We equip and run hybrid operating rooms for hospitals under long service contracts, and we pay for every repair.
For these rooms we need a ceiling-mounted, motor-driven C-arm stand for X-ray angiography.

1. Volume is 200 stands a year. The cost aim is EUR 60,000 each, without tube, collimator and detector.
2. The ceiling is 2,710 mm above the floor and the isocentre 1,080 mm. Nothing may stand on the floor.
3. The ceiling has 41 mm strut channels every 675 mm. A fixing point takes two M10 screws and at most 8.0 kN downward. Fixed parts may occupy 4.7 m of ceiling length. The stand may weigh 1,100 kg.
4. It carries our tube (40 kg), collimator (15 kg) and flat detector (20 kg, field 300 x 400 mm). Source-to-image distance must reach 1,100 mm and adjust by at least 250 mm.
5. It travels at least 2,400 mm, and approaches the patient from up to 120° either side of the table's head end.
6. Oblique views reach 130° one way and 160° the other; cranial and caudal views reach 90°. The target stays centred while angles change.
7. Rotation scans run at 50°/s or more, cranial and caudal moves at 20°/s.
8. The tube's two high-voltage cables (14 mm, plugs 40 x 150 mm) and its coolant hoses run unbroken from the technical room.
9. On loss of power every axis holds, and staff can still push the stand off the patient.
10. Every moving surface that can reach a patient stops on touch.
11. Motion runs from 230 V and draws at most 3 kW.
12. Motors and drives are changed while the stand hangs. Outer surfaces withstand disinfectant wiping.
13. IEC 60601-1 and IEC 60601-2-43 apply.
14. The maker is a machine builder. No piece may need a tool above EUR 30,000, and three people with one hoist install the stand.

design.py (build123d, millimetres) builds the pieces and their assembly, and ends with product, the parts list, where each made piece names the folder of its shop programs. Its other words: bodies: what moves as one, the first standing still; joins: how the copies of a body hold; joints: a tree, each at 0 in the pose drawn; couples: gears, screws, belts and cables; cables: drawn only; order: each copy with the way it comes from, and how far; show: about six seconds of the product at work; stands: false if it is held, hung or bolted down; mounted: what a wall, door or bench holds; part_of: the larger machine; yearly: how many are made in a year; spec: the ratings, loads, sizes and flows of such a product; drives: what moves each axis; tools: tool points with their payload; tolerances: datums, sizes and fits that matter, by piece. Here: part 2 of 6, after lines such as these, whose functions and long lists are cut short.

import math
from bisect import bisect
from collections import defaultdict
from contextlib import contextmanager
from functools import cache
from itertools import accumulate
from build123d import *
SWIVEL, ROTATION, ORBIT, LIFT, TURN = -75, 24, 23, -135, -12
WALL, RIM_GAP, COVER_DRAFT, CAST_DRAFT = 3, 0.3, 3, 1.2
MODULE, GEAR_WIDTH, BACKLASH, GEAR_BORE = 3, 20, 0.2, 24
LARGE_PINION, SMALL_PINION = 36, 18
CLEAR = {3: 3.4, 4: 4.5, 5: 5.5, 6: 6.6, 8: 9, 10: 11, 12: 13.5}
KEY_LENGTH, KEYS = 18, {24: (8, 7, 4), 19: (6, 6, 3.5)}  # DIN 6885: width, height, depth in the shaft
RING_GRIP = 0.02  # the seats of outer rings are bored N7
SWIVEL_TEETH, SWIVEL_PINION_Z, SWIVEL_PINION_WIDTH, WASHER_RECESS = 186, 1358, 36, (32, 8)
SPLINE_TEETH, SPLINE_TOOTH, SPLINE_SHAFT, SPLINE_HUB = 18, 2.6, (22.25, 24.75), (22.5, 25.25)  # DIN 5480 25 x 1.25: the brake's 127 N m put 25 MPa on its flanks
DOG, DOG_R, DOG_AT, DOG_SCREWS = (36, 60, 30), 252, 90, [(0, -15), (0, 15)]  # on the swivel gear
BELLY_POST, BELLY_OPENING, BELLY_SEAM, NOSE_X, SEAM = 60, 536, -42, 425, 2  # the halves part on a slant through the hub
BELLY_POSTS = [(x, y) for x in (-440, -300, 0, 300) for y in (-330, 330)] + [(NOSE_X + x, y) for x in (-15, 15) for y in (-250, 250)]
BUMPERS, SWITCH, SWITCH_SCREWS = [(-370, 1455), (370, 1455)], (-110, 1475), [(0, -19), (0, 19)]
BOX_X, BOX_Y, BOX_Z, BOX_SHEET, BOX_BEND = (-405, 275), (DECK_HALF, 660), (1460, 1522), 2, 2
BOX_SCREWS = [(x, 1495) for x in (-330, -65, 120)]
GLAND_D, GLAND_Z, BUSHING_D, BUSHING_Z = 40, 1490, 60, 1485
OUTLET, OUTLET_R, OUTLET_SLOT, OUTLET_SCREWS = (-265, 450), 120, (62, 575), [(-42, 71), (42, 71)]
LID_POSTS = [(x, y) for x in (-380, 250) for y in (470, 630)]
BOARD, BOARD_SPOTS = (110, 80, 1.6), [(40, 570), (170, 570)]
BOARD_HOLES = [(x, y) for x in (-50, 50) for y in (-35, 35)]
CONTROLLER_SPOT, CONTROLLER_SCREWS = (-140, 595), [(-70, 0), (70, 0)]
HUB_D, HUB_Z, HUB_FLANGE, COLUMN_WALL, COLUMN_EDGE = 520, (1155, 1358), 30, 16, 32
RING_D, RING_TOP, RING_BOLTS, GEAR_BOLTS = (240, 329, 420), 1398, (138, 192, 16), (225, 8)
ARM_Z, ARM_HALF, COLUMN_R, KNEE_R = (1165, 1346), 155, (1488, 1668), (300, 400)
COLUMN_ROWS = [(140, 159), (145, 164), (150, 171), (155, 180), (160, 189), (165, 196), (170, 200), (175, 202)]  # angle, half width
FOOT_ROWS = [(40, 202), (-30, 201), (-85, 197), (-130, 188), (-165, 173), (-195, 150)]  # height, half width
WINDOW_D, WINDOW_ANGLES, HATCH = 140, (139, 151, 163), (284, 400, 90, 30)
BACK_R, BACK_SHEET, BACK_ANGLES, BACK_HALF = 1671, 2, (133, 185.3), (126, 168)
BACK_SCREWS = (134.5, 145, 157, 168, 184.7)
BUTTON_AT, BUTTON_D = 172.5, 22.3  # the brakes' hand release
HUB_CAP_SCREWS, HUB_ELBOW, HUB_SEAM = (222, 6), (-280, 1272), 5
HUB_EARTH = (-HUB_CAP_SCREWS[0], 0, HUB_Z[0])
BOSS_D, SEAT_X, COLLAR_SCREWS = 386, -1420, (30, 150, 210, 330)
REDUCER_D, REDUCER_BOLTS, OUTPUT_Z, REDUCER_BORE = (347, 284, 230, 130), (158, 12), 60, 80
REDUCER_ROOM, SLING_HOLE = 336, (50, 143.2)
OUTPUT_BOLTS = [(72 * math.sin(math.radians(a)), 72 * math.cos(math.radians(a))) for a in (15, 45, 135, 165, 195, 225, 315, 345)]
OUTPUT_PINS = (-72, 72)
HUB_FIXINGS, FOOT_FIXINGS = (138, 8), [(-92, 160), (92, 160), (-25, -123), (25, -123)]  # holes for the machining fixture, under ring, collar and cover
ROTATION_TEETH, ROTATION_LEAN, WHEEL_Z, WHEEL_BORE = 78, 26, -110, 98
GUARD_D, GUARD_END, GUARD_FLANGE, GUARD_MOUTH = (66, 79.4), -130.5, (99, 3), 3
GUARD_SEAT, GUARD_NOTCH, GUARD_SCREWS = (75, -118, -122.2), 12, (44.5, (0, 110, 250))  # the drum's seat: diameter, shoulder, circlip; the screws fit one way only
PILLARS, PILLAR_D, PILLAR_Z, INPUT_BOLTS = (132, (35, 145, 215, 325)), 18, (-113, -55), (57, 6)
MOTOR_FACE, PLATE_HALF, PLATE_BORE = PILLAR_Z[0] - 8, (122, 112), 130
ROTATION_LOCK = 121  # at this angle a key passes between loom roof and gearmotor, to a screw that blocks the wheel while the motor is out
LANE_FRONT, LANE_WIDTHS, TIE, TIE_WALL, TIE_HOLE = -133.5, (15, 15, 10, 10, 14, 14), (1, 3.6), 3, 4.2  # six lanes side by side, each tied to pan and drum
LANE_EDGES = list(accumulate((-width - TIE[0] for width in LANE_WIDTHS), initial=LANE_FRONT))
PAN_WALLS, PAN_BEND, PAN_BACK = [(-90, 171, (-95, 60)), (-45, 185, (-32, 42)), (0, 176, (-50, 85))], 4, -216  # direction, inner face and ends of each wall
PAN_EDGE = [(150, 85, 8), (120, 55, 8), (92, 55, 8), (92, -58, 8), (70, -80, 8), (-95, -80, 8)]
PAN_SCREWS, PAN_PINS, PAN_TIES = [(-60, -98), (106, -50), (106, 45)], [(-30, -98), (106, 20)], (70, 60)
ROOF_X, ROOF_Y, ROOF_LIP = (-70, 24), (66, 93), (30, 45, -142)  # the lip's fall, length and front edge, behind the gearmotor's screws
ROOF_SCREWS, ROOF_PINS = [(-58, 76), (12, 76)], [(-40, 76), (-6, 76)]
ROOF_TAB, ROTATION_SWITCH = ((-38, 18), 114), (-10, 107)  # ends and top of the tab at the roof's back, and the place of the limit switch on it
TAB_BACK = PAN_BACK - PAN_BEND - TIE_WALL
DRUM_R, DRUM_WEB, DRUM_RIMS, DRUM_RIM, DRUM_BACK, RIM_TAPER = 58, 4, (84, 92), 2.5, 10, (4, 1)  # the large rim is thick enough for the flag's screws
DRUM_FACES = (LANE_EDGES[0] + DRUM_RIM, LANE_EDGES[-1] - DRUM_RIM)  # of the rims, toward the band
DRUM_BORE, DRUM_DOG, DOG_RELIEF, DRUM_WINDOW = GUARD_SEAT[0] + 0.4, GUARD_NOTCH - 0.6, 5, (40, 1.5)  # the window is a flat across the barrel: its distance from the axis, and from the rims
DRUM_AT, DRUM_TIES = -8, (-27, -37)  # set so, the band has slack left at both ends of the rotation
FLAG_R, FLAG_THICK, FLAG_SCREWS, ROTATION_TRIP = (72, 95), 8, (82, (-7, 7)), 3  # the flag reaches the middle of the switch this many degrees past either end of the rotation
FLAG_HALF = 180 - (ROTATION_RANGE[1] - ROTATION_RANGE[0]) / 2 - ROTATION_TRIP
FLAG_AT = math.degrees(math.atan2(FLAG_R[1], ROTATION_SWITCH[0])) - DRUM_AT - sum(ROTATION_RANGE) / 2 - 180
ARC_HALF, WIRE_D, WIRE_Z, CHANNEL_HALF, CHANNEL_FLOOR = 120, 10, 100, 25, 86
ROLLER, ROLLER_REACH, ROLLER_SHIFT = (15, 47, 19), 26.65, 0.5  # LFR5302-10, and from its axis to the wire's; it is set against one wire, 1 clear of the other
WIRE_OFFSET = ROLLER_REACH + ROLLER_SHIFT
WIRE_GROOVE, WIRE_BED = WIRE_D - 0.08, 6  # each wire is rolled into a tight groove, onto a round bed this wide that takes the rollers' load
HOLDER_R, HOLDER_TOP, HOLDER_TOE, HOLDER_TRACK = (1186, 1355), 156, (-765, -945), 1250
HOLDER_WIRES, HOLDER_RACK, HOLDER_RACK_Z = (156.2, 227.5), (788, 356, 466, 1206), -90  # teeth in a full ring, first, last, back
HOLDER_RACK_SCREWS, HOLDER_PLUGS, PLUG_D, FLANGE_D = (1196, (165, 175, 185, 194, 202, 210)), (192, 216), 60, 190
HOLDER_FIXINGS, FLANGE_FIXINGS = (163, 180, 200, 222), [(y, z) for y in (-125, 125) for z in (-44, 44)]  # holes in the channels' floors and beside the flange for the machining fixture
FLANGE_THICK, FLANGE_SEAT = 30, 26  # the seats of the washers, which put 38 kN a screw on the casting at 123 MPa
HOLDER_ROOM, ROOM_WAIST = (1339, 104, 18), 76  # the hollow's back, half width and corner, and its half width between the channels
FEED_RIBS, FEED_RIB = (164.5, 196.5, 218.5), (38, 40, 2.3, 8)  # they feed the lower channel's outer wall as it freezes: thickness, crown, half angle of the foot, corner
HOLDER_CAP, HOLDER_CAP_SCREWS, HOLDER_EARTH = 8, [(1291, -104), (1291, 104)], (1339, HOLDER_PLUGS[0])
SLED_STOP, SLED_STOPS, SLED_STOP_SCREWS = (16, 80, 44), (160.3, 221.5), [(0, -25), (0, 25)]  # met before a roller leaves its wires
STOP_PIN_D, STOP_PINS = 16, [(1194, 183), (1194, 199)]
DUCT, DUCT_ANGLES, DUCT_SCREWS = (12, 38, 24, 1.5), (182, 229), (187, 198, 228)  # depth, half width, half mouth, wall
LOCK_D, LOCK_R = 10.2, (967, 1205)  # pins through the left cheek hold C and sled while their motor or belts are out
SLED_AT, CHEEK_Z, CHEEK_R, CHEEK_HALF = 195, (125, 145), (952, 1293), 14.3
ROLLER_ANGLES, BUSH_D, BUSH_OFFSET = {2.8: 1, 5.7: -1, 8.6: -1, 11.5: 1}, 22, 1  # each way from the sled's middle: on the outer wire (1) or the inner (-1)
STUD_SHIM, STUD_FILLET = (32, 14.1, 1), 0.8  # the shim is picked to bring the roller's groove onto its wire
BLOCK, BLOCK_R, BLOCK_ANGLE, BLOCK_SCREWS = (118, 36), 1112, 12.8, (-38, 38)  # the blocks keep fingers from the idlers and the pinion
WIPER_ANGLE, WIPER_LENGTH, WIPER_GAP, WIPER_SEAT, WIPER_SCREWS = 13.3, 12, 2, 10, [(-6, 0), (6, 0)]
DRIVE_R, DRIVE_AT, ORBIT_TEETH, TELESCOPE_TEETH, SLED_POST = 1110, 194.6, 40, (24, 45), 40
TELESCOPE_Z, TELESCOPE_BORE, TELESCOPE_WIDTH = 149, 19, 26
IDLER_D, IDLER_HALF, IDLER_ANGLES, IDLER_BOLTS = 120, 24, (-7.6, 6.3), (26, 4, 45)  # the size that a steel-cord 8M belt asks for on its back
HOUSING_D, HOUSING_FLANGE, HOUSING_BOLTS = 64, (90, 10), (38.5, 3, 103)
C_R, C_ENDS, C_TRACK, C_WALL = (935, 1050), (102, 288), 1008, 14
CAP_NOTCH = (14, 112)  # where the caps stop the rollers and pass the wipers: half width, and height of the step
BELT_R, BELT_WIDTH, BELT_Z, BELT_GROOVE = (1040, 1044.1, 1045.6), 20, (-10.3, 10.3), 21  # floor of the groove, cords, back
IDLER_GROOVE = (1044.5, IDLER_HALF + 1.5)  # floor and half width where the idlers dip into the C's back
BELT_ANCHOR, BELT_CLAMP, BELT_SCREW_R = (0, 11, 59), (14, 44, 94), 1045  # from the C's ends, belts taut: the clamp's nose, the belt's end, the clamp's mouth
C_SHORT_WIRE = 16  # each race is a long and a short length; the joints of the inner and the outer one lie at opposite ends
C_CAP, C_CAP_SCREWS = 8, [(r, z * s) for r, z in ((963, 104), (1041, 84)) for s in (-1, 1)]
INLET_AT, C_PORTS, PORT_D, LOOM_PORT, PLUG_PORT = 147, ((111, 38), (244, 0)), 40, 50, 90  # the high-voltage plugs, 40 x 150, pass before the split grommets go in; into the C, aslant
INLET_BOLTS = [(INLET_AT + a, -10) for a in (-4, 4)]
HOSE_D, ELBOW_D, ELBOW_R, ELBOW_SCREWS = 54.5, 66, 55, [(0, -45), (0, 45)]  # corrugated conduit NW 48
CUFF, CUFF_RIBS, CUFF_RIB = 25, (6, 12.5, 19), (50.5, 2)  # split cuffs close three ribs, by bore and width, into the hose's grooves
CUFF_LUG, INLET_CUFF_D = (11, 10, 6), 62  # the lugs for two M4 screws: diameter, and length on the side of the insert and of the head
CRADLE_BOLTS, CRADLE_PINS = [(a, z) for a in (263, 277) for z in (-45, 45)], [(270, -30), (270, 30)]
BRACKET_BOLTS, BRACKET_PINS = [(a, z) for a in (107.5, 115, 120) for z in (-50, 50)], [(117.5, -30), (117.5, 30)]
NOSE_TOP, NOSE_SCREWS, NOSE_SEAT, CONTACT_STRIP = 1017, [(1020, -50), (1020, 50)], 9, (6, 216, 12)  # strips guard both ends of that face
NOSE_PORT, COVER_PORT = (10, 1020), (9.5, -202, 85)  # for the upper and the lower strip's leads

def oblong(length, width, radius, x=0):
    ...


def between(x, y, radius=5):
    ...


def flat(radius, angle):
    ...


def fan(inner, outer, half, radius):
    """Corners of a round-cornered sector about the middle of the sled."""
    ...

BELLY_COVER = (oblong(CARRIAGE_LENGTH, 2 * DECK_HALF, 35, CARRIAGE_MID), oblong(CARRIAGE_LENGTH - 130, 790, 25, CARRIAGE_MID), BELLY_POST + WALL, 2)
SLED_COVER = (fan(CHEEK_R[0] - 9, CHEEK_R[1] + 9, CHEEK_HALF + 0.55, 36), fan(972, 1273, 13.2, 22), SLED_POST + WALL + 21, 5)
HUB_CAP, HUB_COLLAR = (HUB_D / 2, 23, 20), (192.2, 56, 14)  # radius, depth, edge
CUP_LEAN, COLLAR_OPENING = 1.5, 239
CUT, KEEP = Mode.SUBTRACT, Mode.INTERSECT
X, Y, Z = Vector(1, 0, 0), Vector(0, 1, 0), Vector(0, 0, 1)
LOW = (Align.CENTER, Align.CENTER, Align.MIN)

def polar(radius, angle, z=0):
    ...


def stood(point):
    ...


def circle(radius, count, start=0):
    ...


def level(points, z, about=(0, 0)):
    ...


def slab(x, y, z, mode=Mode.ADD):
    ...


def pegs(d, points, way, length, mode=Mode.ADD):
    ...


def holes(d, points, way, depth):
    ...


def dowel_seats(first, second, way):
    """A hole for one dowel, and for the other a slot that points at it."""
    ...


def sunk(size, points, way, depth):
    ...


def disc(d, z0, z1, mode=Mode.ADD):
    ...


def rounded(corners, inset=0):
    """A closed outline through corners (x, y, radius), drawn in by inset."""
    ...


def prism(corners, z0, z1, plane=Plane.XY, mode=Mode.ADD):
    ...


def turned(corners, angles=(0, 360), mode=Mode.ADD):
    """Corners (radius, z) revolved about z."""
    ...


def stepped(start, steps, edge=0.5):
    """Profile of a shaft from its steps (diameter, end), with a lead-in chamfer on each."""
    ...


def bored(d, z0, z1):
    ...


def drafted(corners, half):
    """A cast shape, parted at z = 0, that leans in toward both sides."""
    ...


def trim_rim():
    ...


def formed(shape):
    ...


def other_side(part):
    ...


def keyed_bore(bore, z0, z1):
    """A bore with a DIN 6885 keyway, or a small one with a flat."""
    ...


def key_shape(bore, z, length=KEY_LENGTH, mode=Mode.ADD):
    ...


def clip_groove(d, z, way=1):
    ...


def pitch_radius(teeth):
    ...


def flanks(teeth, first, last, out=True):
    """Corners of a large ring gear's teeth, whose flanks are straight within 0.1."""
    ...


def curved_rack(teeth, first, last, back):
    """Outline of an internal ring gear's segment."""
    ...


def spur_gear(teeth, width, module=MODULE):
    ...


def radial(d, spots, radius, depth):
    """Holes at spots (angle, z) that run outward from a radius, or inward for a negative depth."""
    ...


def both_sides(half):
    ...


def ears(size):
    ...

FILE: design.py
def make_pinion(teeth=LARGE_PINION, bore=GEAR_BORE, width=GEAR_WIDTH):
    with BuildPart() as pinion:
        spur_gear(teeth, width)
        keyed_bore(bore, 0, width)
    return pinion.part


def make_small_pinion():
    return make_pinion(SMALL_PINION)


def spline(diameters, play=0):
    """Corners of the swivel's spline; its 30 degree flanks are straight within 0.05."""
    def half(d):
        return math.degrees((SPLINE_TOOTH + play - (d - SPLINE_HUB[0]) * math.tan(math.radians(30))) / d)

    low, high = diameters
    return [flat(d / 2, k * 360 / SPLINE_TEETH + side * half(d)) for k in range(SPLINE_TEETH) for d, side in ((low, -1), (high, -1), (high, 1), (low, 1))]


def make_swivel_pinion():
    with BuildPart() as pinion:
        spur_gear(SMALL_PINION, SWIVEL_PINION_WIDTH)
        prism(spline(SPLINE_HUB, 0.02), 0, SWIVEL_PINION_WIDTH, mode=CUT)
        disc(WASHER_RECESS[0], 0, WASHER_RECESS[1], CUT)
    return pinion.part


def belly(waste):
    formed(BELLY_COVER)
    slab(waste, (-500, 500), (-10, 100), CUT)
    holes(6.6, level(BELLY_POSTS, 0), Z, 100)  # room for the plastic to grow


def make_left_belly_cover(side=1):
    with BuildPart() as cover:
        belly((NOSE_X - SEAM / 2, 800))
        with Locations(Rot(0, 0, BELLY_SEAM)):
            slab((-1000, 1000), (side * SEAM / 2, -side * 1000), (-10, 100), CUT)
        disc(BELLY_OPENING, 0, 100, CUT)
    return cover.part


def make_right_belly_cover():
    return make_left_belly_cover(-1)


def make_nose_cover():
    with BuildPart() as cover:
        belly((-800, NOSE_X + SEAM / 2))
    return cover.part


def trough(span):
    (a, b), (low, high), t, r = span, BOX_Z, BOX_SHEET, BOX_BEND
    return [(a, high), (a, low, r + t), (b, low, r + t), (b, high), (b - t, high), (b - t, low + t, r), (a + t, low + t, r), (a + t, high)]


def make_cable_box():
    bend = BOX_SHEET + BOX_BEND
    with BuildPart() as box:
        prism(trough(BOX_Y), BOX_X[0] + bend, BOX_X[1] - bend, Plane.YZ)
        prism(trough(BOX_X), bend - BOX_Y[1], -bend - BOX_Y[0], Plane.XZ)
        holes(CLEAR[6], [(x, BOX_Y[0], z) for x, z in BOX_SCREWS], Y, BOX_SHEET)
        holes(GLAND_D, [(0, BOX_Y[0], GLAND_Z)], Y, BOX_SHEET)
        slab([OUTLET[0] + side * OUTLET_SLOT[0] / 2 for side in (-1, 1)], (BOX_Y[0], OUTLET_SLOT[1]), BOX_Z, CUT)
        holes(CLEAR[5], level(LID_POSTS, BOX_Z[0]) + level(CONTROLLER_SCREWS, BOX_Z[0], CONTROLLER_SPOT), Z, BOX_SHEET)
        holes(6.4, level(OUTLET_SCREWS, BOX_Z[0], OUTLET), Z, BOX_SHEET)  # self-clinching nuts M5
        holes(4.2, [p for spot in BOARD_SPOTS for p in level(BOARD_HOLES, BOX_Z[0], spot)], Z, BOX_SHEET)
    return box.part


def make_box_lid():
    with BuildPart() as lid:
        with BuildSketch(), Locations((sum(BOX_X) / 2, sum(BOX_Y) / 2 + 0.5)):
            RectangleRounded(BOX_X[1] - BOX_X[0], BOX_Y[1] - BOX_Y[0] - 1, 4)
        extrude(amount=BOX_SHEET)
        holes(CLEAR[5], level(LID_POSTS, 0), Z, BOX_SHEET)
    return lid.part


def make_brake_board():
    with BuildPart() as board:
        Box(*BOARD, align=LOW)
        holes(3.2, level(BOARD_HOLES, 0), Z, BOARD[2])
    return board.part


def cuff_screws(plane, d):
    return [plane.from_local_coords((side * (d / 2 + 4), 0, CUFF / 2)) for side in (-1, 1)]


def cuff(d, side, start=0):
    """One half of a hose's cuff, along z and parted at y = 0; the side of -y takes the inserts."""
    (size, behind, ahead), (bore, width), room = CUFF_LUG, CUFF_RIB, HOSE_D / 2 + 1
    lug, hole = (ahead, CLEAR[4]) if side > 0 else (behind, 5)
    ribs = [(r, z + way * width / 2) for z in CUFF_RIBS for r, way in ((room, -1), (bore / 2, -1), (bore / 2, 1), (room, 1))]
    with BuildPart(mode=Mode.PRIVATE) as half:
        turned(between((0, d / 2), (start, CUFF), 0), (side * 90 - 90, side * 90 + 90))
        prism(oblong(d + 8 + size, size, 5), 0, -side * lug, Plane((0, 0, CUFF / 2), X, -Y))
        turned([(0, 0), (room, 0), *ribs, (room, CUFF), (0, CUFF)], mode=CUT)
        holes(hole, cuff_screws(Plane.XY, d), Y * side, lug)
    return half.part


ELBOW_FOOT, ELBOW_MOUTH = (0, 0, 6), (ELBOW_R, 0, ELBOW_R + 6)
ELBOW_CUFF = Plane(ELBOW_MOUTH, -Z, X)


def make_hose_elbow(side=-1):
    """One half of a quarter bend. The halves close round the loom, so that no plug has to pass it."""
    half, reach = ELBOW_D / 2 + 4, side * 56
    with BuildPart() as elbow:
        prism([(-half, 0), (half, 0), (half, reach, 30), (-half, reach, 30)], 0, 6)
        holes(CLEAR[5], level(ELBOW_SCREWS, 0), Z, 6)
        disc(ELBOW_D - 6, 0, 6, CUT)
        with BuildSketch(Plane(ELBOW_FOOT)) as section:
            Circle(ELBOW_D / 2)
            Circle(ELBOW_D / 2 - WALL, mode=CUT)
            split(bisect_by=Plane((0, 0, 0), z_dir=Y * side))
        revolve(section.sketch, Axis((ELBOW_R, 0, 6), Y), 90)
        add(ELBOW_CUFF * cuff(ELBOW_D + 4, side))
    return elbow.part


def make_elbow_shell():
    return make_hose_elbow(1)


def make_hose_outlet():
    """The bend under the box through which the hub's hose slides; z runs down from the box's floor."""
    drop, middle = OUTLET_R - BUSHING_Z + BOX_Z[0], OUTLET_SCREWS[0][1]
    with BuildPart() as outlet:
        prism(oblong(2 * middle + 12, 102, 25, middle), 0, 6)
        pegs(ELBOW_D + 2, [(OUTLET_R, 0, 0)], Z, drop)
        for d, mode in ((ELBOW_D, Mode.ADD), (ELBOW_D - 8, CUT)):
            with BuildSketch(Plane.XY.offset(drop)) as section, Locations((OUTLET_R, 0)):
                Circle(d / 2)
            revolve(section.sketch, Axis((0, 0, drop), Y), 90, mode=mode)
        slab((-20, 200), (-60, 60), (-100, 0), CUT)
        add(Pos(OUTLET_R, 0, drop) * lathed([(29, 0), (34, 0), (37, 6, 4), (37, 14, 1), (29, 14, 6)]))
        holes(CLEAR[5], [(y, x, 0) for x, y in OUTLET_SCREWS], Z, 6)
    return outlet.part


# ======== column
def knee(radius, height, blend, share):
    """A point on the blend between the level arm and the arc."""
    centre = Vector(-math.sqrt((radius - blend) ** 2 - (height - blend) ** 2), height - blend)
    return centre + polar(blend, 90 + share * (math.degrees(math.atan2(centre.Y, centre.X)) - 90))


@cache
def column_body(wall=0):
    """Arm, knee, arc and foot in one loft. With a wall: the room inside."""
    rows = [(Vector(x, ARM_Z[0]), Vector(x, ARM_Z[1]), ARM_HALF) for x in range(-100, -800, -110)]
    rows += [(*(knee(*sizes, share / 3) for sizes in zip(COLUMN_R, ARM_Z, KNEE_R)), ARM_HALF) for share in range(4)]
    rows += [(polar(COLUMN_R[0], angle + (175 - angle) / 14), polar(COLUMN_R[1], angle - (175 - angle) / 14), half) for angle, half in COLUMN_ROWS]
    rows += [(*(Vector(-math.sqrt(r * r - z * z), z * (1 + wall / FOOT_ROWS[-1][0])) for r in COLUMN_R), half) for z, half in FOOT_ROWS]
    sections = []
    for inner, outer, half in rows:
        deep, lean = (outer - inner).length, half * math.tan(math.radians(CAST_DRAFT))
        corners = [(0, 0), (lean, -half, COLUMN_EDGE), (deep - lean, -half, COLUMN_EDGE), (deep, 0), (deep - lean, half, COLUMN_EDGE), (lean, half, COLUMN_EDGE)]
        sections.append(Plane(stood(inner), stood(outer - inner), stood(outer - inner).cross(Y)) * rounded(corners, wall))
    return Solid.make_loft(sections)


def hub_room(face=HUB_Z[1]):
    low, top, inside = HUB_Z[0], HUB_Z[1] - HUB_FLANGE, HUB_D / 2 - COLUMN_WALL - 2
    return [(0, low), (208, low), (208, low + 16, 4), (inside, low + 16, 6), (inside, top - 3, 6), (RING_D[0] / 2, top, 4), (RING_D[0] / 2, face), (0, face)]


def column_windows(reach, mode):
    """The hand holes and the motor hatch in the column's back, which also carry its core."""
    with Locations(*[Plane(stood(polar(COLUMN_R[1] - 30, a)), z_dir=stood(polar(1, a))) for a in WINDOW_ANGLES]):
        Cylinder(WINDOW_D / 2, 30 + reach, align=LOW, mode=mode)
    width, height, middle, corner = HATCH
    low, high = middle - height / 2, middle + height / 2
    outline = [(0, low - 4), (width / 2, low, corner), (width / 2, high, corner), (0, high + 4), (-width / 2, high, corner), (-width / 2, low, corner)]
    prism(outline, -COLUMN_R[1] - reach, 60 - COLUMN_R[1], Plane.YZ, mode)


def column_skin(stock=0):
    disc(HUB_D, HUB_Z[0], HUB_Z[1] + stock)
    holes(HUB_SEAM, level(circle(HUB_D / 2 + 1, 2, 90), HUB_Z[0]), Z, HUB_Z[1] + stock - HUB_Z[0])
    pegs(BOSS_D, [(SEAT_X + stock, 0, 0)], -X, 88 + stock)
    with Locations(*[Plane(stood(polar(BACK_R - 10, a)), z_dir=stood(polar(1, a))) for a in BACK_SCREWS]):
        Cylinder(10, 10, align=LOW)
    add(column_body())


RING_PINS = level(circle(RING_BOLTS[1], 2, 90), HUB_Z[1])


def make_column():
    with BuildPart() as column:
        column_skin()
        add(column_body(COLUMN_WALL), mode=CUT)
        turned(hub_room(), mode=CUT)
        column_windows(10, CUT)
        dowel_seats(*RING_PINS, -Z)
        with BuildPart(mode=CUT):  # the reducer's seat, and all holes
            pegs(REDUCER_D[1], [(SEAT_X, 0, 0)], -X, 30)
            pegs(REDUCER_ROOM, [(SEAT_X - 30, 0, 0)], -X, 80)
            pegs(12, level(circle(*RING_BOLTS[1:], 11.25), HUB_Z[1]), -Z, HUB_FLANGE)
            pegs(8, level(circle(*GEAR_BOLTS, 22.5), HUB_Z[1]), -Z, 20)
            pegs(12, [(SEAT_X, y, z) for y, z in circle(*REDUCER_BOLTS, 15)], -X, 30)
            pegs(5, [*level(circle(*HUB_CAP_SCREWS, 30), HUB_Z[0]), HUB_EARTH], Z, 16)
            for angle in BACK_SCREWS:
                pegs(5, [stood(polar(BACK_R, angle))], stood(polar(-1, angle)), 22)
            pegs(CLEAR[6], level(circle(*HUB_FIXINGS), HUB_Z[1]), -Z, HUB_FLANGE + 3)
            pegs(CLEAR[6], [(SEAT_X, y, z) for y, z in FOOT_FIXINGS], -X, COLUMN_R[1] + SEAT_X)
            pegs(SLING_HOLE[0], [stood(polar(BACK_R, SLING_HOLE[1]))], stood(polar(-1, SLING_HOLE[1])), 25)
            pegs(LOOM_PORT, [(HUB_ELBOW[0], ARM_HALF + 1, HUB_ELBOW[1])], -Y, 20)
            pegs(5, [(HUB_ELBOW[0] + x, ARM_HALF + 1, HUB_ELBOW[1]) for _, x in ELBOW_SCREWS], -Y, 20)
    return column.part


def cup_profile(radius, depth, edge, wall=0):
    return [(0, 0), (radius - wall, 0), (radius - wall - CUP_LEAN * (1 - wall / depth), depth - wall, edge - wall), (0, depth - wall)]


def cup(sizes):
    turned(cup_profile(*sizes))
    turned(cup_profile(*sizes, WALL), mode=CUT)
    trim_rim()


def make_hub_cap():
    with BuildPart() as cap:
        cup(HUB_CAP)
        holes(CLEAR[5], level(circle(*HUB_CAP_SCREWS, 30), 0), Z, 30)
    return cap.part


def back_half(angle):
    """Half the width of the back cover, which narrows evenly with height."""
    top, foot, here = (flat(BACK_R, a)[1] for a in (*BACK_ANGLES, angle))
    return BACK_HALF[0] + (BACK_HALF[1] - BACK_HALF[0]) * (top - here) / (top - foot)


def make_back_cover():
    edge = [(flat(BACK_R, a)[1], back_half(a)) for a in (BACK_ANGLES[0] - 5, BACK_ANGLES[1] + 5)]
    with BuildPart() as cover:
        turned([(BACK_R, -200), (BACK_R + BACK_SHEET, -200), (BACK_R + BACK_SHEET, 200), (BACK_R, 200)], BACK_ANGLES)
        prism(edge + [(y, -z) for y, z in reversed(edge)], -2000, 0, Plane.YZ, KEEP)
        radial(CLEAR[5], [(a, 0) for a in BACK_SCREWS], BACK_R - 1, 5)
        radial(BUTTON_D, [(BUTTON_AT, 0)], BACK_R - 1, 5)
    return cover.part


def make_swivel_gear():
    with BuildPart() as gear:
        prism(flanks(SWIVEL_TEETH, 0, SWIVEL_TEETH)[1], 0, GEAR_WIDTH)
        disc(RING_D[2] + 0.4, 0, GEAR_WIDTH, CUT)
        holes(CLEAR[8], level(circle(*GEAR_BOLTS, 22.5), 0), Z, GEAR_WIDTH)
        holes(10, [p.rotate(Axis.Z, DOG_AT) for p in level(DOG_SCREWS, 0, (DOG_R, 0))], Z, GEAR_WIDTH)
    return gear.part


def make_swivel_dog():
    with BuildPart() as dog:
        Box(*DOG, align=LOW)
        sunk(10, level(DOG_SCREWS, DOG[2]), -Z, DOG[2])
    return dog.part


def make_rotation_wheel():
    with BuildPart() as wheel:
        spur_gear(ROTATION_TEETH, GEAR_WIDTH)
        bored(WHEEL_BORE, 0, GEAR_WIDTH)
        holes(CLEAR[6], level(circle(*INPUT_BOLTS), 0), Z, GEAR_WIDTH)
    return wheel.part


def spokes(radius, angles):
    return [flat(radius, a) for a in angles]

def make_guard_tube():  # turns with the holder, keeps the loom off the reducer's fast input, and carries the loom's drum
    (inside, outside), rim, neck = (d / 2 for d in GUARD_D), GUARD_FLANGE[0] / 2, OUTPUT_Z - GUARD_FLANGE[1]
    seat, shoulder, clip = GUARD_SEAT
    with BuildPart() as tube:
        turned([(inside, GUARD_END, GUARD_MOUTH), (seat / 2 - 0.5, GUARD_END), (seat / 2, GUARD_END + 0.5), (seat / 2, shoulder), (outside, shoulder),
                (outside, neck), (rim, neck), (rim, OUTPUT_Z), (inside, OUTPUT_Z, GUARD_MOUTH)])
        clip_groove(seat, clip, -1)
        with BuildSketch(Plane.YZ) as notch, Locations((0, GUARD_END)):
            SlotCenterToCenter(2 * (shoulder - GUARD_END), GUARD_NOTCH, rotation=90)
        extrude(notch.sketch, outside, mode=CUT)
        sunk(3, level(spokes(*GUARD_SCREWS), OUTPUT_Z), -Z, GUARD_FLANGE[1])
    return tube.part


ROTATION_MOTOR = flat(pitch_radius(ROTATION_TEETH + LARGE_PINION), 90 - ROTATION_LEAN)


def make_motor_plate():
    (x, y), (wide, high) = ROTATION_MOTOR, PLATE_HALF
    with BuildPart() as plate:
        prism([(-wide, -high, 14), (wide, -high, 14), (wide, 50, 14), (x + 66, y - 50, 14), (x + 66, y + 74, 30), (x - 66, y + 74, 30), (-wide, high, 14)], -8, 0)
        disc(PLATE_BORE, -8, 0, CUT)
        holes(116, [(x, y, 0)], -Z, 8)  # the pinion passes
        holes(8, level(ears(100), 0, ROTATION_MOTOR), -Z, 8)
        sunk(8, level(spokes(*PILLARS), -8), Z, 8)
        holes(5, level(PAN_SCREWS + ROOF_SCREWS, 0), -Z, 8)
        holes(6, level(PAN_PINS, 0), -Z, 8)
        holes(CLEAR[6], level(ROOF_PINS, 0), -Z, 8)
        holes(6, [polar(pitch_radius(ROTATION_TEETH), ROTATION_LOCK)], -Z, 8)  # its dog point enters a tooth gap
    return plate.part


def pan_wall(angle, radius, along):
    """A point in the pan, by a wall's direction, the distance out to it and the way along it."""
    return polar(radius, angle) + polar(along, angle + 90)


def tie_seats(rows):
    """The row of each lane's tie, and the lane's two edges; neighbours take turns."""
    return [(rows[k % 2], edges) for k, edges in enumerate(zip(LANE_EDGES, LANE_EDGES[1:]))]


def make_loom_pan():  # holds the band's fixed end, and carries its outer turn clear of the casting
    front, back, t, r = MOTOR_FACE, MOTOR_FACE - TIE_WALL, TIE_WALL, PAN_BEND
    with BuildPart() as pan:
        prism([tuple(pan_wall(angle, inner - r, end))[:2] for angle, inner, ends in PAN_WALLS for end in ends] + PAN_EDGE, back, front)
        for angle, inner, (start, end) in PAN_WALLS:
            section = [(inner - r - 1, front), (inner + t, front, r + t), (inner + t, PAN_BACK), (inner, PAN_BACK), (inner, back, r), (inner - r - 1, back)]
            prism(section, -end, -start, Plane((0, 0, 0), polar(1, angle), polar(-1, angle + 90)))
        holes(CLEAR[5], level(PAN_SCREWS, back), Z, t)
        holes(6.4, level(PAN_PINS, back), Z, t)
        holes(TIE_HOLE, [(PAN_WALLS[-1][1], y, z) for y, edges in tie_seats(PAN_TIES) for z in edges if z > PAN_BACK], X, t)  # the last tie passes round the edge
    return pan.part


TAB_SCREWS = level([(y, x) for x, y in SWITCH_SCREWS], TAB_BACK, ROTATION_SWITCH)


def make_loom_roof():  # keeps the band off the gearmotor, and carries the rotation's limit switch
    (left, right), (foot, under), (fall, length, start) = ROOF_X, ROOF_Y, ROOF_LIP
    front, back, t, r = MOTOR_FACE, MOTOR_FACE - TIE_WALL, TIE_WALL, PAN_BEND
    centre, faces, (ends, top) = Vector(right, under - r), (r, r + t), ROOF_TAB
    inner, outer = ((right + k * math.tan(math.radians(fall / 2)), centre.Y + k, k) for k in faces)
    tip = [tuple(centre + polar(k, 90 - fall) + polar(length, -fall))[:2] for k in faces]
    with BuildPart() as roof:
        prism([(foot, front), (under + t, front, r + t), (under + t, PAN_BACK), (under, PAN_BACK), (under, back, r), (foot, back)], left, right, Plane.YZ)
        prism([(right - 1, under), inner, *tip, outer, (right - 1, under + t)], PAN_BACK, start)
        prism([(under + t, PAN_BACK + 1), (under + t, TAB_BACK + t, r), (top, TAB_BACK + t), (top, TAB_BACK), (under, TAB_BACK, r + t), (under, PAN_BACK + 1)], *ends, Plane.YZ)
        holes(5.4, TAB_SCREWS, Z, t)  # self-clinching nuts M4
        holes(CLEAR[5], level(ROOF_SCREWS, back), Z, t)
        holes(6, level(ROOF_PINS, back), Z, t)
    return roof.part


RELIEF_Y = (DRUM_DOG + DOG_RELIEF) / 2
RELIEF_X = math.sqrt((DRUM_BORE / 2) ** 2 - RELIEF_Y ** 2)
FLAG_SEAT = Rot(0, 0, FLAG_AT) * Pos(0, 0, DRUM_FACES[1] - DRUM_BACK) * Rot(180, 0, 0)


def make_loom_drum():  # the lanes leave its window, and are tied down beside it
    (small, large), (front, back), (run, rise), (window, margin) = DRUM_RIMS, DRUM_FACES, RIM_TAPER, DRUM_WINDOW
    shoulder, inside, tip = GUARD_SEAT[1], DRUM_R - TIE_WALL, GUARD_D[0] / 2
    with BuildPart() as drum:
        turned([(tip, shoulder), (DRUM_R, shoulder), (DRUM_R, front + DRUM_RIM), (small, front + DRUM_RIM), (small, front + rise), (small - run, front), (DRUM_R, front), (DRUM_R, back),
                (large - run, back), (large, back - rise), (large, back - DRUM_BACK), (inside, back - DRUM_BACK), (inside, shoulder - DRUM_WEB, 0.8), (tip, shoulder - DRUM_WEB)])
        with BuildSketch(Plane.XY.offset(shoulder)) as bore:  # it leaves a dog, relieved at its root
            Circle(DRUM_BORE / 2)
            Rectangle(DRUM_BORE, 2 * RELIEF_Y, align=(Align.MIN, Align.CENTER), mode=CUT)
            with Locations((RELIEF_X / 2, -RELIEF_Y), (RELIEF_X / 2, RELIEF_Y)):
                SlotCenterToCenter(RELIEF_X, DOG_RELIEF)
        extrude(bore.sketch, -DRUM_WEB, mode=CUT)
        slab((-DRUM_R, DRUM_R), (-DRUM_R - 1, -window), (back + margin, front - margin), CUT)
        radial(TIE_HOLE, [(angle, z) for angle, edges in tie_seats(DRUM_TIES) for z in edges], inside - 1, TIE_WALL + 2)
        holes(4, [(FLAG_SEAT * Pos(*p)).position for p in spokes(*FLAG_SCREWS)], Z, DRUM_BACK)
    return drum.part


def make_rotation_flag():  # fills the sector that the rotation must not enter
    with BuildPart() as flag:
        turned(between(FLAG_R, (0, FLAG_THICK), 0), (-FLAG_HALF, FLAG_HALF))
        holes(CLEAR[4], level(spokes(*FLAG_SCREWS), 0), Z, FLAG_THICK)
    return flag.part


def make_motor_pillar():
    with BuildPart() as pillar:
        turned(stepped(PILLAR_Z[0], [(PILLAR_D, PILLAR_Z[1])]))
        disc(CLEAR[8], *PILLAR_Z, CUT)
    return pillar.part


def make_hub_collar():  # one half of it
    with BuildPart() as collar:
        cup(HUB_COLLAR)
        disc(COLLAR_OPENING, 0, 60, CUT)
        radial(CLEAR[5], [(a, 15) for a in COLLAR_SCREWS], HUB_COLLAR[0] - 9, 12)
        slab((-200, 200), (-200, 0.5), (-1, 60), CUT)
    return collar.part


# ======== holder
def channel(track, side, stock=0):
    """Floor of a roller channel, as (radius, z)."""
    return [(track + way * (CHANNEL_HALF - stock), side * CHANNEL_FLOOR) for way in (-1, 1)]


def bed_depth(height):
    """How far a wire's bed lies from the middle of its channel, at this height over the wire's axis."""
    return WIRE_OFFSET + math.sqrt((WIRE_D / 2) ** 2 - height ** 2)


def wire_seats(track, angles):
    """The grooves in both walls of both channels; their sides grip a wire with 60 N a millimetre, and take what lifts it."""
    half, edge = WIRE_GROOVE / 2, WIRE_BED / 2
    for way in (-1, 1):
        back = track + way * bed_depth(edge)
        for z in (-WIRE_Z, WIRE_Z):
            with BuildSketch(Plane.XZ.rotated((0, 0, angles[0]))) as groove:
                with BuildLine():
                    Polyline((back, z - edge), (back, z - half), (track, z - half), (track, z + half), (back, z + half), (back, z + edge))
                    Spline([(track + way * bed_depth(edge * k / 2), z - edge * k / 2) for k in range(-2, 3)])
                make_face()
            revolve(groove.sketch, Axis.Z, angles[1] - angles[0], mode=CUT)


def holder_toe(wall=0):
    """What is left of the holder where its lower end is cut square, to pass the floor and the tube."""
    x, y = HOLDER_TOE[0] - wall, HOLDER_TOE[1] + wall
    return drafted([(-1500, y), (x, y, 12), (x, 900), (-1500, 900)], 150)


def holder_skin(top=HOLDER_TOP):
    (inner, outer), lean = HOLDER_R, ARC_HALF * math.tan(math.radians(CAST_DRAFT))
    turned([(inner, 0), (inner + lean, -ARC_HALF, 5), (outer - lean, -ARC_HALF, 35), (outer, 0), (outer - lean, ARC_HALF, 35), (inner + lean, ARC_HALF, 5)], (top, 235))
    add(holder_toe(), mode=KEEP)
    pegs(FLANGE_D, [(SEAT_X + OUTPUT_Z, 0, 0)], X, 15)


def holder_section(front, corner=HOLDER_ROOM):
    """The hollow from its front to this corner at the back, as (radius, z)."""
    half = [*front, (1298, ROOM_WAIST, 8), (1304, corner[1], 8), corner]
    return half + [(r, -z, c) for r, z, c in reversed(half)]


def feed_rib(angle):
    """The hollow draws in, so that a thick way runs round the back from one channel to the other."""
    thick, crown, foot, corner = FEED_RIB
    wide, narrow = (Plane.XZ * rounded(holder_section([(HOLDER_TRACK, ROOM_WAIST, 0)], c)) for c in (HOLDER_ROOM, (HOLDER_R[1] - thick, ARC_HALF - thick, corner)))
    sections = [Rot(0, 0, -foot) * wide, Pos(0, -crown / 2) * narrow, Pos(0, crown / 2) * narrow, Rot(0, 0, foot) * wide]
    turned(between((HOLDER_TRACK + CHANNEL_HALF, HOLDER_R[1]), (-ARC_HALF, ARC_HALF), 0), (angle - foot, angle + foot), CUT)
    add(Rot(0, 0, angle) * Solid.make_loft(sections, ruled=True))


def holder_room(top=HOLDER_TOP - 1):
    with BuildPart() as room:
        turned(holder_section([(1201, 54, 8), (1224, 58, 8), (1230, ROOM_WAIST, 8)]), (top, 235))
        for angle in FEED_RIBS:
            feed_rib(angle)
        add(holder_toe(16), mode=KEEP)
        holes(FLANGE_D - 10, [(SEAT_X + OUTPUT_Z, 0, 0)], X, 33)
    return room.part


STOP_SEATS = [Rot(0, 0, a) * Pos(HOLDER_RACK_SCREWS[0], 0, HOLDER_RACK_Z + GEAR_WIDTH) for a in SLED_STOPS]


def make_holder():
    face = SEAT_X + OUTPUT_Z
    with BuildPart() as holder:
        holder_skin()
        add(holder_room(), mode=CUT)
        for side in (-1, 1):
            steps = channel(HOLDER_TRACK, side)
            turned([(steps[0][0], side * 130), *steps, (steps[-1][0], side * 130)], (150, 240), CUT)
        wire_seats(HOLDER_TRACK, (150, 240))
        ledge = HOLDER_RACK_Z + GEAR_WIDTH
        turned([(1170, ledge), (HOLDER_RACK[3], ledge), (HOLDER_RACK[3], -130), (1170, -130)], (150, 240), CUT)
        holes(6, [polar(HOLDER_RACK_SCREWS[0], a, ledge) for a in HOLDER_RACK_SCREWS[1]], Z, 14)
        holes(8, [(seat * Pos(*p)).position for seat in STOP_SEATS for p in SLED_STOP_SCREWS], Z, 20)
        radial(5, [(a, 0) for a in DUCT_SCREWS], HOLDER_R[0] - 1, 14)
        holes(CLEAR[6], [polar(HOLDER_TRACK, a, ARC_HALF) for a in HOLDER_FIXINGS], -Z, 2 * ARC_HALF)
        holes(CLEAR[6], [(face, y, z) for y, z in FLANGE_FIXINGS], X, 190)
        holes(LOCK_D, [polar(LOCK_R[1], SLED_AT, ARC_HALF)], -Z, 20)
        holes(5, [polar(HOLDER_EARTH[0] - 1, HOLDER_EARTH[1])], polar(1, HOLDER_EARTH[1]), 13)
        holes(REDUCER_BORE, [(face, 0, 0)], X, 34)
        dowel_seats(*(Vector(face, 0, z) for z in OUTPUT_PINS), X)
        holes(CLEAR[12], [(face, y, z) for z, y in OUTPUT_BOLTS], X, 40)
        holes(FLANGE_SEAT, [(face + FLANGE_THICK, y, z) for z, y in OUTPUT_BOLTS], X, 160)  # seats and driver's way
        radial(PLUG_D, [(a, 0) for a in HOLDER_PLUGS], HOLDER_R[0] - 2, 25)  # core print
        holes(5, [polar(r, HOLDER_TOP, z) for r, z in HOLDER_CAP_SCREWS], polar(1, HOLDER_TOP + 90), 16)
    return holder.part


HOLDER_MOUTH = Plane(polar(1275, HOLDER_TOP, 10), Z, polar(1, HOLDER_TOP - 90))


def make_holder_cap():
    with BuildPart() as cap:
        middle = HOLDER_MOUTH.to_local_coords(polar(sum(HOLDER_R) / 2, HOLDER_TOP))
        prism(oblong(2 * ARC_HALF - 2, HOLDER_R[1] - HOLDER_R[0] - 2, 22), 0, HOLDER_CAP, Plane((middle.X, middle.Y)))
        disc(LOOM_PORT, 0, HOLDER_CAP, CUT)
        holes(5, level(ELBOW_SCREWS, 0), Z, HOLDER_CAP)
        holes(CLEAR[5], [HOLDER_MOUTH.to_local_coords(polar(r, HOLDER_TOP, z)) for r, z in HOLDER_CAP_SCREWS], Z, HOLDER_CAP)
    return cap.part


def race_wire(radius, angles):
    with BuildPart() as wire:
        with BuildSketch(Plane(polar(radius, angles[0]), Z, polar(1, angles[0] + 90))):
            Circle(WIRE_D / 2)
        revolve(axis=Axis.Z, revolution_arc=angles[1] - angles[0])
    return wire.part


C_WIRES, C_END_WIRES = (0.005, C_ENDS[1] - C_ENDS[0] - C_SHORT_WIRE - 0.005), (0.005, C_SHORT_WIRE - 0.005)


def make_holder_inner_wire():
    return race_wire(HOLDER_TRACK - WIRE_OFFSET, HOLDER_WIRES)


def make_holder_outer_wire():
    return race_wire(HOLDER_TRACK + WIRE_OFFSET, HOLDER_WIRES)


def make_c_inner_wire():
    return race_wire(C_TRACK - WIRE_OFFSET, C_WIRES)


def make_c_outer_wire():
    return race_wire(C_TRACK + WIRE_OFFSET, C_WIRES)


def make_c_inner_end_wire():
    return race_wire(C_TRACK - WIRE_OFFSET, C_END_WIRES)


def make_c_outer_end_wire():
    return race_wire(C_TRACK + WIRE_OFFSET, C_END_WIRES)


def make_holder_rack():
    with BuildPart() as rack:
        extrude(curved_rack(*HOLDER_RACK), GEAR_WIDTH, dir=Z)
        holes(CLEAR[6], [polar(HOLDER_RACK_SCREWS[0], a) for a in HOLDER_RACK_SCREWS[1]], Z, GEAR_WIDTH)
    return rack.part


def make_sled_stop():
    width, length, height = SLED_STOP
    with BuildPart() as stop:
        slab((-width / 2, width / 2), (-length / 2, length / 2), (-height, 0))
        holes(CLEAR[8], level(SLED_STOP_SCREWS, 0), -Z, height)
    return stop.part


def duct_section():
    """A lipped channel, as (radius, z)."""
    (depth, half, mouth, wall), back = DUCT, HOLDER_R[0]
    front = back - depth
    return [(r, z) for z, r in both_sides([(half, back), (half, front), (mouth, front), (mouth, front + wall), (half - wall, front + wall), (half - wall, back - wall)])]


def make_cable_duct():  # the orbit motor's cable rolls in it
    with BuildPart() as duct:
        turned(duct_section(), DUCT_ANGLES)
        radial(CLEAR[5], [(a, 0) for a in DUCT_SCREWS], HOLDER_R[0] + 1, -4)
        radial(24, [(HOLDER_PLUGS[0], 0)], HOLDER_R[0] + 1, -4)
    return duct.part


# ======== sled
LAY_R, LAY_CENTRES = pitch_radius(HOLDER_RACK[0] - SMALL_PINION), pitch_radius(sum(TELESCOPE_TEETH))
LAY_AT = DRIVE_AT - math.degrees(math.acos((DRIVE_R ** 2 + LAY_R ** 2 - LAY_CENTRES ** 2) / (2 * DRIVE_R * LAY_R)))
DRIVE_SHAFT, LAY_SHAFT = flat(DRIVE_R, DRIVE_AT), flat(LAY_R, LAY_AT)
ORBIT_RATIO = math.tau * BELT_R[1] / (8 * ORBIT_TEETH)
TELESCOPE_RATIO = ORBIT_RATIO * TELESCOPE_TEETH[0] / TELESCOPE_TEETH[1] * SMALL_PINION / HOLDER_RACK[0]
TELESCOPE = ORBIT * TELESCOPE_RATIO
ROLLERS = [(track + way * ROLLER_SHIFT, SLED_AT + side * a) for track in (C_TRACK, HOLDER_TRACK) for side in (-1, 1) for a, way in ROLLER_ANGLES.items()]
BLOCK_ANGLES = (SLED_AT - BLOCK_ANGLE, SLED_AT + BLOCK_ANGLE)
GEARBOX_SCREWS = [(DRIVE_SHAFT[0] + x, DRIVE_SHAFT[1] + y) for x, y in circle(48, 4, DRIVE_AT + 45)]
ORBIT_SEAT = Plane(DRIVE_SHAFT, polar(1, DRIVE_AT + 90), Z)  # x runs along the motor
ORBIT_PLATE, ORBIT_WINDOW = (96, 146, 10), oblong(284, 98, 10, 92)
ORBIT_SCREWS, ORBIT_PINS = ([tuple(ORBIT_SEAT.from_local_coords((x, y)))[:2] for x in along for y in (-63, 63)] for along in ((-32, 32), (0,)))
IDLER_R = BELT_R[2] + IDLER_D / 2 + 0.1
IDLERS = [flat(IDLER_R, DRIVE_AT + a) for a in IDLER_ANGLES]
IDLER_SCREWS = [(x + a, y + b) for x, y in IDLERS for a, b in circle(*IDLER_BOLTS)]
WIPERS = {track: [Rot(0, 0, SLED_AT + side * WIPER_ANGLE) * Pos(track, 0) for side in (-1, 1)] for track in (C_TRACK, HOLDER_TRACK)}
SLED_POSTS = [flat(r, SLED_AT + a) for r in (C_TRACK + 37, HOLDER_TRACK - 35) for a in (-10, 10)]


def cheek():
    """A side plate of the sled; its inner face is z = 0."""
    thick = CHEEK_Z[1] - CHEEK_Z[0]
    prism(fan(*CHEEK_R, CHEEK_HALF, 28), 0, thick)
    holes(BUSH_D, [polar(r, a) + polar(BUSH_OFFSET, a + 90) for r, a in ROLLERS], Z, thick)
    holes(CLEAR[10], [polar(BLOCK_R + r, a) for a in BLOCK_ANGLES for r in BLOCK_SCREWS], Z, thick)
    holes(10, [polar(BLOCK_R, a) for a in BLOCK_ANGLES], Z, thick)
    holes(5, level(SLED_POSTS, thick), -Z, 12)
    holes(4, [(seat * Pos(*p)).position for seats in WIPERS.values() for seat in seats for p in WIPER_SCREWS], Z, 14)


BEARING_SEAT = [(22 - RING_GRIP / 2, 0), (21 - RING_GRIP / 2, 1), (21 - RING_GRIP / 2, 12), (18, 12)]  # for a 6004, with its lead-in, as (radius, depth)


def make_left_cheek():
    with BuildPart() as plate:
        cheek()
        add([Pos(*spot) * lathed([(0, 0), *BEARING_SEAT, (18, 20), (0, 20)]) for spot in (DRIVE_SHAFT, LAY_SHAFT)], mode=CUT)
        sunk(8, level(IDLER_SCREWS, 20), -Z, 20)
        holes(LOCK_D, [polar(r, SLED_AT) for r in LOCK_R], Z, 20)
    return plate.part


def make_right_cheek():
    with BuildPart() as plate:
        cheek()
        holes(HOUSING_D, level([LAY_SHAFT], 0), Z, 20)
        prism(ORBIT_WINDOW, 0, 20, ORBIT_SEAT, CUT)
        holes(8, level(ORBIT_SCREWS, 0), Z, 20)
        holes(10, level(ORBIT_PINS, 0), Z, 20)
        holes(5, level(circle(*HOUSING_BOLTS), 20, LAY_SHAFT), -Z, 16)
        holes(STOP_PIN_D, [polar(*pin) for pin in STOP_PINS], Z, 20)
    return other_side(plate.part)


def make_orbit_plate():  # the gearmotor comes out on it through the right cheek
    length, width, thick = ORBIT_PLATE
    with BuildPart() as plate:
        prism(oblong(length, width, 10), 0, thick)
        disc(60, 0, thick, CUT)
        for d, spots in ((CLEAR[8], GEARBOX_SCREWS + ORBIT_SCREWS), (10, ORBIT_PINS)):
            holes(d, [ORBIT_SEAT.to_local_coords(p) for p in level(spots, 0)], Z, thick)
    return plate.part


HOUSING = (-CHEEK_Z[1] - HOUSING_FLANGE[1], [(HOUSING_FLANGE[0], -CHEEK_Z[1]), (HOUSING_D - 0.04, -CHEEK_Z[0])])
HOUSING_SEAT = [(r, -CHEEK_Z[0] - depth) for r, depth in BEARING_SEAT]


def make_bearing_housing():  # the lay shaft and its pinion come out with it
    with BuildPart() as housing:
        turned(stepped(*HOUSING))
        bored(2 * BEARING_SEAT[-1][0], HOUSING[0], -CHEEK_Z[0])
        turned([(0, -CHEEK_Z[0]), *HOUSING_SEAT, (0, HOUSING_SEAT[-1][1])], mode=CUT)
        holes(CLEAR[5], level(circle(*HOUSING_BOLTS), HOUSING[0]), Z, HOUSING_FLANGE[1])
    return housing.part


IDLER_STUD = (-IDLER_HALF - 4, [(25.01, IDLER_HALF), (31, IDLER_HALF + 3), (40, CHEEK_Z[0] - 12), (68, CHEEK_Z[0])])


def make_idler_stud():
    with BuildPart() as stud:
        turned(stepped(*IDLER_STUD))
        clip_groove(25, -IDLER_HALF, -1)
        holes(8, level(circle(*IDLER_BOLTS), CHEEK_Z[0]), -Z, 12)
    return stud.part


def wiper(half):
    """A plug that runs ahead of the rollers and keeps fingers and lines out of their channel; z runs in from the cheek."""
    prism(both_sides(half), -WIPER_LENGTH / 2, WIPER_LENGTH / 2, Plane.XZ)
    holes(CLEAR[4], level(WIPER_SCREWS, 0), Z, WIPER_SEAT)
    holes(8, level(WIPER_SCREWS, WIPER_SEAT), Z, WIPER_DEPTH)


WIPER_DEPTH = CHEEK_Z[0] - CHANNEL_FLOOR - WIPER_GAP


def make_c_wiper():
    wide, narrow, step = CHANNEL_HALF - WIPER_GAP, CAP_NOTCH[0] - WIPER_GAP, CHEEK_Z[0] - CAP_NOTCH[1] - WIPER_GAP
    with BuildPart() as part:
        wiper([(wide, 0), (wide, step, 1), (narrow, step, 2), (narrow, WIPER_DEPTH, 1)])
    return part.part


def make_holder_wiper():
    wide, narrow, step = CHANNEL_HALF - WIPER_GAP, WIRE_OFFSET - WIRE_D / 2 - WIPER_GAP, CHEEK_Z[0] - WIRE_Z - WIRE_D / 2 - WIPER_GAP
    with BuildPart() as part:
        wiper([(wide, 0), (wide, step, 1), (narrow, step, 1), (narrow, WIPER_DEPTH, 1)])
    return part.part


def make_sled_block():
    with BuildPart() as block:
        Box(*BLOCK, 2 * CHEEK_Z[0])
        for side in (-1, 1):
            holes(10, [(r, 0, side * CHEEK_Z[0]) for r in BLOCK_SCREWS], -Z * side, 26)
            holes(10, [(0, 0, side * CHEEK_Z[0])], -Z * side, 15)
    return block.part


ROLLER_Z = (WIRE_Z - ROLLER[2] / 2, WIRE_Z + ROLLER[2] / 2)
STUD = (ROLLER_Z[0] - 3, [(ROLLER[0] + 0.01, ROLLER_Z[1]), (21, ROLLER_Z[1] + 1.5), (STUD_SHIM[0], CHEEK_Z[0] - STUD_SHIM[2]), (13.98, CHEEK_Z[1]), (12, CHEEK_Z[1] + 21)])
STUD_THREAD, STUD_SOCKET = (12, 18), (5, 6, 9)  # the key that holds the stud while its nut is run on: across flats, depth, depth of the pilot hole
BUSH = (CHEEK_Z[0] + 0.5, [(BUSH_D - 0.03, CHEEK_Z[1]), (34, CHEEK_Z[1] + 4)])


def stud_profile(stock=0):
    """With a fillet at the journal's root; stock is left on the journal for grinding."""
    start, ((d, shoulder), *steps) = STUD
    corners = stepped(start, [(d + 2 * stock, shoulder), *steps])
    return [(*corner, STUD_FILLET) if corner == ((d + 2 * stock) / 2, shoulder) else corner for corner in corners]


def make_roller_stud():  # dead weight bends the worst journal with 205 MPa, a sixth of its strength at 40 HRC
    (flats, depth, pilot), end = STUD_SOCKET, STUD[1][-1][1]
    with BuildPart() as stud:
        turned(stud_profile())
        clip_groove(ROLLER[0], ROLLER_Z[0], -1)
        holes(flats + 0.1, [(0, 0, end)], -Z, pilot)
        prism(circle(flats / math.sqrt(3), 6), end - depth, end, mode=CUT)
    return stud.part


def make_offset_bush():  # turned by a pin spanner until its roller shares the load
    with BuildPart() as bush:
        turned(stepped(*BUSH))
        holes(14, [(0, -BUSH_OFFSET, CHEEK_Z[0])], Z, 30)
        holes(3.2, level(circle(14, 2), CHEEK_Z[1]), Z, 4)
    return bush.part


PULLEY_HALF, SHAFT_TOP = BELT_GROOVE + 1.5, TELESCOPE_Z + TELESCOPE_WIDTH - 0.5
SHAFT_END = [(20.01, CHEEK_Z[0] + 12), (19.9, TELESCOPE_Z - 0.5), (TELESCOPE_BORE - 0.02, SHAFT_TOP)]
DRIVE_STEPS = (-138, [(23.98, -PULLEY_HALF), (24.03, PULLEY_HALF), (28, 40), (24, CHEEK_Z[0]), *SHAFT_END])
PULLEY_SPACER = (30, 24.1, 32)  # ends 0.5 short of the gearbox's hollow shaft, and keeps the drive shaft's bearing in its seat
LAY_STEPS = (-CHEEK_Z[0] - 12, [(20.01, -CHEEK_Z[0]), (23.8, HOLDER_RACK_Z), (24.03, HOLDER_RACK_Z + GEAR_WIDTH), (27, 100), (24, CHEEK_Z[0]), *SHAFT_END])
DRIVE_KEYS = [(24, -97, 56), (24, 0, 40), (TELESCOPE_BORE, TELESCOPE_Z + 12.5, 22)]  # shaft, middle, length
LAY_KEYS = [(24, HOLDER_RACK_Z + GEAR_WIDTH / 2, KEY_LENGTH), DRIVE_KEYS[-1]]


def make_drive_shaft(steps=DRIVE_STEPS, keys=DRIVE_KEYS):
    with BuildPart() as shaft:
        turned(stepped(*steps))
        for seat in keys:
            key_shape(*seat, mode=CUT)
        holes(6, [(0, 0, SHAFT_TOP)], -Z, 18)
    return shaft.part


def make_lay_shaft():
    return make_drive_shaft(LAY_STEPS, LAY_KEYS)


def make_telescope_pinion():
    return make_pinion(TELESCOPE_TEETH[0], TELESCOPE_BORE, TELESCOPE_WIDTH)


def make_telescope_wheel():
    return make_pinion(TELESCOPE_TEETH[1], TELESCOPE_BORE, TELESCOPE_WIDTH)


@cache
def make_left_sled_cover():
    with BuildPart() as cover:
        formed(SLED_COVER)
        holes(CLEAR[5], level(SLED_POSTS, 0), Z, 100)
    return cover.part


def make_right_sled_cover():
    return other_side(make_left_sled_cover())


# ======== C
def c_section(stock=0):
    """Outline and chamber of the extrusion, as (radius, z); with stock on the channels' walls and on the lands beside them."""
    inner, outer = C_R

    def flank(side):
        (near, _), (far, _) = floor = channel(C_TRACK, side, stock)
        face, land = side * ARC_HALF, side * (ARC_HALF + stock)
        before, after = ([(inner + 25, face), (inner + 26, land)], [(outer - 10, land), (outer - 9, face)]) if stock else ([], [])
        return [(inner, face, 22), *before, (near, land), *floor, (far, land), *after, (outer, face, 8)]

    (step, wide), floor, recess = IDLER_GROOVE, BELT_R[0], BELT_GROOVE + 12
    groove = [(r, -z) for z, r in both_sides([(wide, outer), (wide, step), (BELT_GROOVE, step), (BELT_GROOVE, floor)])]
    wing = [(inner + C_WALL, 94, 6), (969, 94, 4), (969, 77, 4), (outer - 8, 77, 4), (outer - 8, recess, 4), (floor - 12, recess, 4)]
    return flank(-1) + groove + flank(1)[::-1], [(r, -z, c) for r, z, c in wing] + wing[::-1]


LOOM_PORTS = [(INLET_AT, -10), C_PORTS[1]]

def make_c_profile():
    outline, chamber = c_section()
    with BuildPart() as arc:
        turned(outline, C_ENDS)
        turned(chamber, C_ENDS, CUT)
        wire_seats(C_TRACK, (C_ENDS[0] - 1, C_ENDS[1] + 1))
        for d, spots in ((8, BRACKET_BOLTS + CRADLE_BOLTS), (10, BRACKET_PINS + CRADLE_PINS), (5, INLET_BOLTS), (PORT_D, C_PORTS[:1]), (PLUG_PORT, LOOM_PORTS)):
            radial(d, spots, C_R[0] - 2, C_WALL + 4)
        for end, way in zip(C_ENDS, (90, -90)):
            holes(5, [polar(r, end, z) for r, z in C_CAP_SCREWS], polar(1, end + way), 16)
        holes(LOCK_D, [polar(LOCK_R[0], SLED_AT, ARC_HALF)], -Z, 20)
    return arc.part


def make_c_cap():
    """It stops the rollers and anchors the belts; the wipers pass through its notches, so that nothing is trapped there."""
    inner, outer = C_R[0], C_R[1] + 1
    notch = both_sides([(CHANNEL_HALF, ARC_HALF), (CHANNEL_HALF, CAP_NOTCH[1]), CAP_NOTCH, (CAP_NOTCH[0], CHANNEL_FLOOR)])
    side = [(inner, ARC_HALF, 22), *((C_TRACK - r, z, 2) for r, z in notch), (outer, ARC_HALF, 8)]
    with BuildPart() as cap:
        prism([(r, -z, c) for r, z, c in side] + side[::-1], 0, C_CAP)
        sunk(5, level(C_CAP_SCREWS, C_CAP), -Z, C_CAP)
        holes(CLEAR[6], [(BELT_SCREW_R, z, 0) for z in BELT_Z], Z, C_CAP)
        holes(4, level(NOSE_SCREWS, 0), Z, C_CAP)
        holes(NOSE_PORT[0] - 1, [(NOSE_PORT[1], 0, 0)], Z, C_CAP)
    return cap.part
